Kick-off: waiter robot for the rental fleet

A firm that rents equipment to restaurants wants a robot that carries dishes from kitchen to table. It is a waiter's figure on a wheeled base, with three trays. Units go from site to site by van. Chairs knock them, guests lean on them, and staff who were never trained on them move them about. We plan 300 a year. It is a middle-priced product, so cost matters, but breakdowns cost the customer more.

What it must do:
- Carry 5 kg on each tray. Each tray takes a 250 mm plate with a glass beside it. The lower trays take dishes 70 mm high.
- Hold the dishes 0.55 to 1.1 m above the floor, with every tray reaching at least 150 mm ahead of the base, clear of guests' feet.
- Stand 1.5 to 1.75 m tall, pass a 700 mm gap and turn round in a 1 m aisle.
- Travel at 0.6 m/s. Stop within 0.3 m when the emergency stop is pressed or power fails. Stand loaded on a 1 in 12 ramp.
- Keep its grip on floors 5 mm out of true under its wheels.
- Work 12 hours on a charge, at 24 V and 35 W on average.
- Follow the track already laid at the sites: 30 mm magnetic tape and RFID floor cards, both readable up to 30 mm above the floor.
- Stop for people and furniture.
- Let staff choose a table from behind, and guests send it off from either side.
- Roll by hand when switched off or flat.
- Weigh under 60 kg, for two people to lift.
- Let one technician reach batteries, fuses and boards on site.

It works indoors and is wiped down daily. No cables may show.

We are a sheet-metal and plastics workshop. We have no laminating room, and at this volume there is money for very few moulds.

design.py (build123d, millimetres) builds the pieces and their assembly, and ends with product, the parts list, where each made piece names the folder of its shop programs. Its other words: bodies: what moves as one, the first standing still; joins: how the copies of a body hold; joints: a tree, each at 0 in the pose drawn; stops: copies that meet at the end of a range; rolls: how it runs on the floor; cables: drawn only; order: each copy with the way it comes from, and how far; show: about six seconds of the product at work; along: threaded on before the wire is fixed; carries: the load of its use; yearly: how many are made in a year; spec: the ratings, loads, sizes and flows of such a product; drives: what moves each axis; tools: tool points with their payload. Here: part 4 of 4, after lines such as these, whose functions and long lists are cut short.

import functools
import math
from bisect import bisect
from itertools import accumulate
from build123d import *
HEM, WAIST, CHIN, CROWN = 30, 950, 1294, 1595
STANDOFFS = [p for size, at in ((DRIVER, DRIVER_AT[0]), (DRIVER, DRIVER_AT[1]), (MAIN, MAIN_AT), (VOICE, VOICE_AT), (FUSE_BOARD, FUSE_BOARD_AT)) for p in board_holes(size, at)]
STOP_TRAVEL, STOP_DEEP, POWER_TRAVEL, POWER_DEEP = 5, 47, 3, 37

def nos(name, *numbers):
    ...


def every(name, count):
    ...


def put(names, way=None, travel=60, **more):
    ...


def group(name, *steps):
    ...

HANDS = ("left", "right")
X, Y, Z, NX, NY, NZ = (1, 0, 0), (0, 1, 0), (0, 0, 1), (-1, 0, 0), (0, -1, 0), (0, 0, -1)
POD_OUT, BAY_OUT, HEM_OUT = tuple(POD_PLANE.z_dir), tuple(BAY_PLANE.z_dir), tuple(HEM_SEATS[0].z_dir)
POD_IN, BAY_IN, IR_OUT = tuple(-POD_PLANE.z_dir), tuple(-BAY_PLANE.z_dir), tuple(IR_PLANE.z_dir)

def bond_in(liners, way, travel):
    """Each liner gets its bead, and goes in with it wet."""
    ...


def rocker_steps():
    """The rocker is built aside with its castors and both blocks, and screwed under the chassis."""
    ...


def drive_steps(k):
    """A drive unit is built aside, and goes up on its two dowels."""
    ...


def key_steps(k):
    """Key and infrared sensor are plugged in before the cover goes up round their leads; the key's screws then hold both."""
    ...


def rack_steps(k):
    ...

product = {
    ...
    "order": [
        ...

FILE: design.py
        put("@column", Z, 30), put(every("Foot screw", 4), NZ, 30),
        *rocker_steps(),
        group("rear block", put("Rear hem block-1"), put(every("Skirt insert", 2), HEM_OUT, 20)), put("@rear block", NZ, 30), put(every("Block screw", 2), NZ, 30),
        *drive_steps(0), *drive_steps(1),
        group("sensors", put("Sensor carrier-1"), put([*every("Guide sensor", 2), "Card reader-1"], NZ, 30), put(every("Sensor screw", 6), Z, 70)),
        put("@sensors", NZ, 100), put(every("Carrier screw", 4), NZ, 30),
        put(["Battery box-1", "Earth lug-1"], Z, 40), put([*every("Box screw", 4), "Earth screw-1"], Z, 40), put(["Battery pad-1", *every("Battery cushion", 6)], Z, 40),
        group("panel", put("Board panel-1"), put([*every("Standoff", len(STANDOFFS)), *every("Panel nut", 4)], NY, 20), put("Rail-1", Y, 30), put(every("Rail screw", 2), Y, 30),
              *[put(f"{name}-1", X, 220) for name in ("Drive relay", "Breaker", "Fuse holder")],
              put([*every("Driver board", 2), "Main board-1", "Fuse board-1", "Voice module-1", "Converter-1"], Y, 90), put([*every("Board screw", len(STANDOFFS)), *every("Converter screw", 2)], Y, 30)),
        put("@panel", Y, 220), put(every("Junction pillar", 4), Y, 30), put("Junction board-1", Y, 30),
        put([*every("Panel screw", 2), *every("Junction screw", 4)], Y, 100), put(every("Cable tie", 2), in_place="tied"),
        group("front skirt", put("Skirt front-1"), put("Ultrasonic sensor-1", NY, 70), put(every("Ultrasonic screw", 2), Y, 30),
              put("Speaker pod-1", POD_OUT, 30), put("Speaker-1", POD_IN, 40), put(every("Speaker screw", 4), POD_IN, 40),
              *bond_in(every("Front hem block", 2), Y, 140), *bond_in(every("Skirt rib", 2), Y, 30), put(every("Rib dowel", 6), Y, 30),
              *bond_in(["Waist plate-1"], Y, 120), put("Waist block-1", NZ, 30), put("Skirt insert-3", Y, 20)),
        group("rear skirt", put("Skirt rear-1"), put(every("Fixing plate", 4), BAY_IN, 30), put("Charge socket-1", BAY_IN, 30), put("Charge socket nut-1", BAY_OUT, 30),
              *bond_in(every("Cover rib", 2), NY, 30)),
        group("arm frame", put("Arm frame-1"), put(every("Arm post", 4), Z, 50), put(every("Arm saddle", 2), Z, 20), put("Shoulder bracket-1", NZ, 40)),
        group("back", put("Torso rear-1"), put(nos("Fixing plate", 5, 6, 7, 8), NY, 60),
              put(["Stop button body-1", "Stop button head-1"], Y, 50), put("Stop button nut-1", NY, 50), put("Stop button contacts-1", NY, 50),
              *[step for name in ("Power", "Release") for step in (put([f"{name} button body-1", f"{name} button cap-1"], Y, 70), put(f"{name} button nut-1", NY, 50))]),
        group("bust", put("Torso front-1"), *bond_in(["Neck plate-1", *every("Elbow plate", 2), *every("Shoulder rib", 2)], Y, 70), put("@arm frame", Y, 400), put("@back", Y, 120),
              put([*every("Forearm rib", 2), *every("Hand rib", 2)], Z, 60), put(every("Forearm left half", 2), X, 60), put(every("Forearm right half", 2), NX, 60)),
        group("figure", put("@front skirt"), put("@bust", Z, 130)),
        put("@figure", path=[[0, 0, 270], [0, -500, 0]]), put(every("Hem screw", 4), Z, 30), put(every("Shoulder bolt", 2), Y, 140),
        group("face", put("Face frame-1"), put([*every("Eye board", 2), "Camera-1", "Microphone-1"], NY, 40), put(every("Face screw", 8), NY, 40)),
        group("visor", put("Visor-1"), put(every("Eye lens", 2), NY, 30)),
        group("head", put("Head front-1"), put("@face", Y, 150), put("@visor", NY, 90), put("Head rib-1", Y, 30), put("Head rear-1", Y, 30)),
        put("@head", Z, 30), put(["Touch screen-1", "Touch screen glass-1"], Y, 70), put(every("Screen screw", 4), Y, 50),
        *[put(battery, path=[[0, 0, 40], [0, 150, 0]]) for battery in every("Battery", 2)], put(every("Battery strap", 2), in_place="tied"), put(every("Post boot", 4), Z, 30),
        put("@rear skirt", Y, 220), *[step for name in ("Skirt washer", "Skirt screw") for step in (put(every(name, 2), HEM_OUT, 30), put(f"{name}-3", Y, 30))],
        put("Hatch-1", BAY_OUT, 40), put(every("Hatch screw", 4), BAY_OUT, 40),
        rack_steps(0), rack_steps(1),
        *[group(f"{hand} ledge", put(f"Ledge-{n}"), put(nos("Tray nut", n + 4, n + 6), NZ, 20)) for n, hand in enumerate(HANDS, 1)],
        group("rack", put("Bottom tray-1"), put("@left rack", X, 80), put("@right rack", NX, 80), put(every("Tray screw", 4), Z, 40),
              put("@left ledge", NY, 220), put("@right ledge", NY, 220), put(nos("Ledge rivet", 1, 2), X, 30), put(nos("Ledge rivet", 3, 4), NX, 30),
              put("Middle tray-1", NY, 400), put(nos("Tray screw", 5, 6, 7, 8), Z, 40)),
        put("@rack", path=[[0, 0, 2], [0, -330, 0]]), put(every("Rack screw", 2), Z, 30),
        *key_steps(0), *key_steps(1),
        put("Top tray-1", path=[[0, 0, 10], [0, -300, 0]]), put([*nos("Tray screw", 9, 10), *every("Hand screw", 2)], Z, 30),
    ],
    "show": [
        {"move": {"power button": POWER_TRAVEL}, "seconds": 0.2},
        {"light": True, "seconds": 0.3},
        {"move": {"roll": 700}, "seconds": 2.4},
        {"move": {"roll": 700}, "seconds": 1},
        {"move": {"roll": 1400}, "seconds": 2.4},
    ],
    "spec": {"grams": 45000, "size": [None, None, CROWN], "volts": 24, "watts": 35, "run_hours": 12},
}
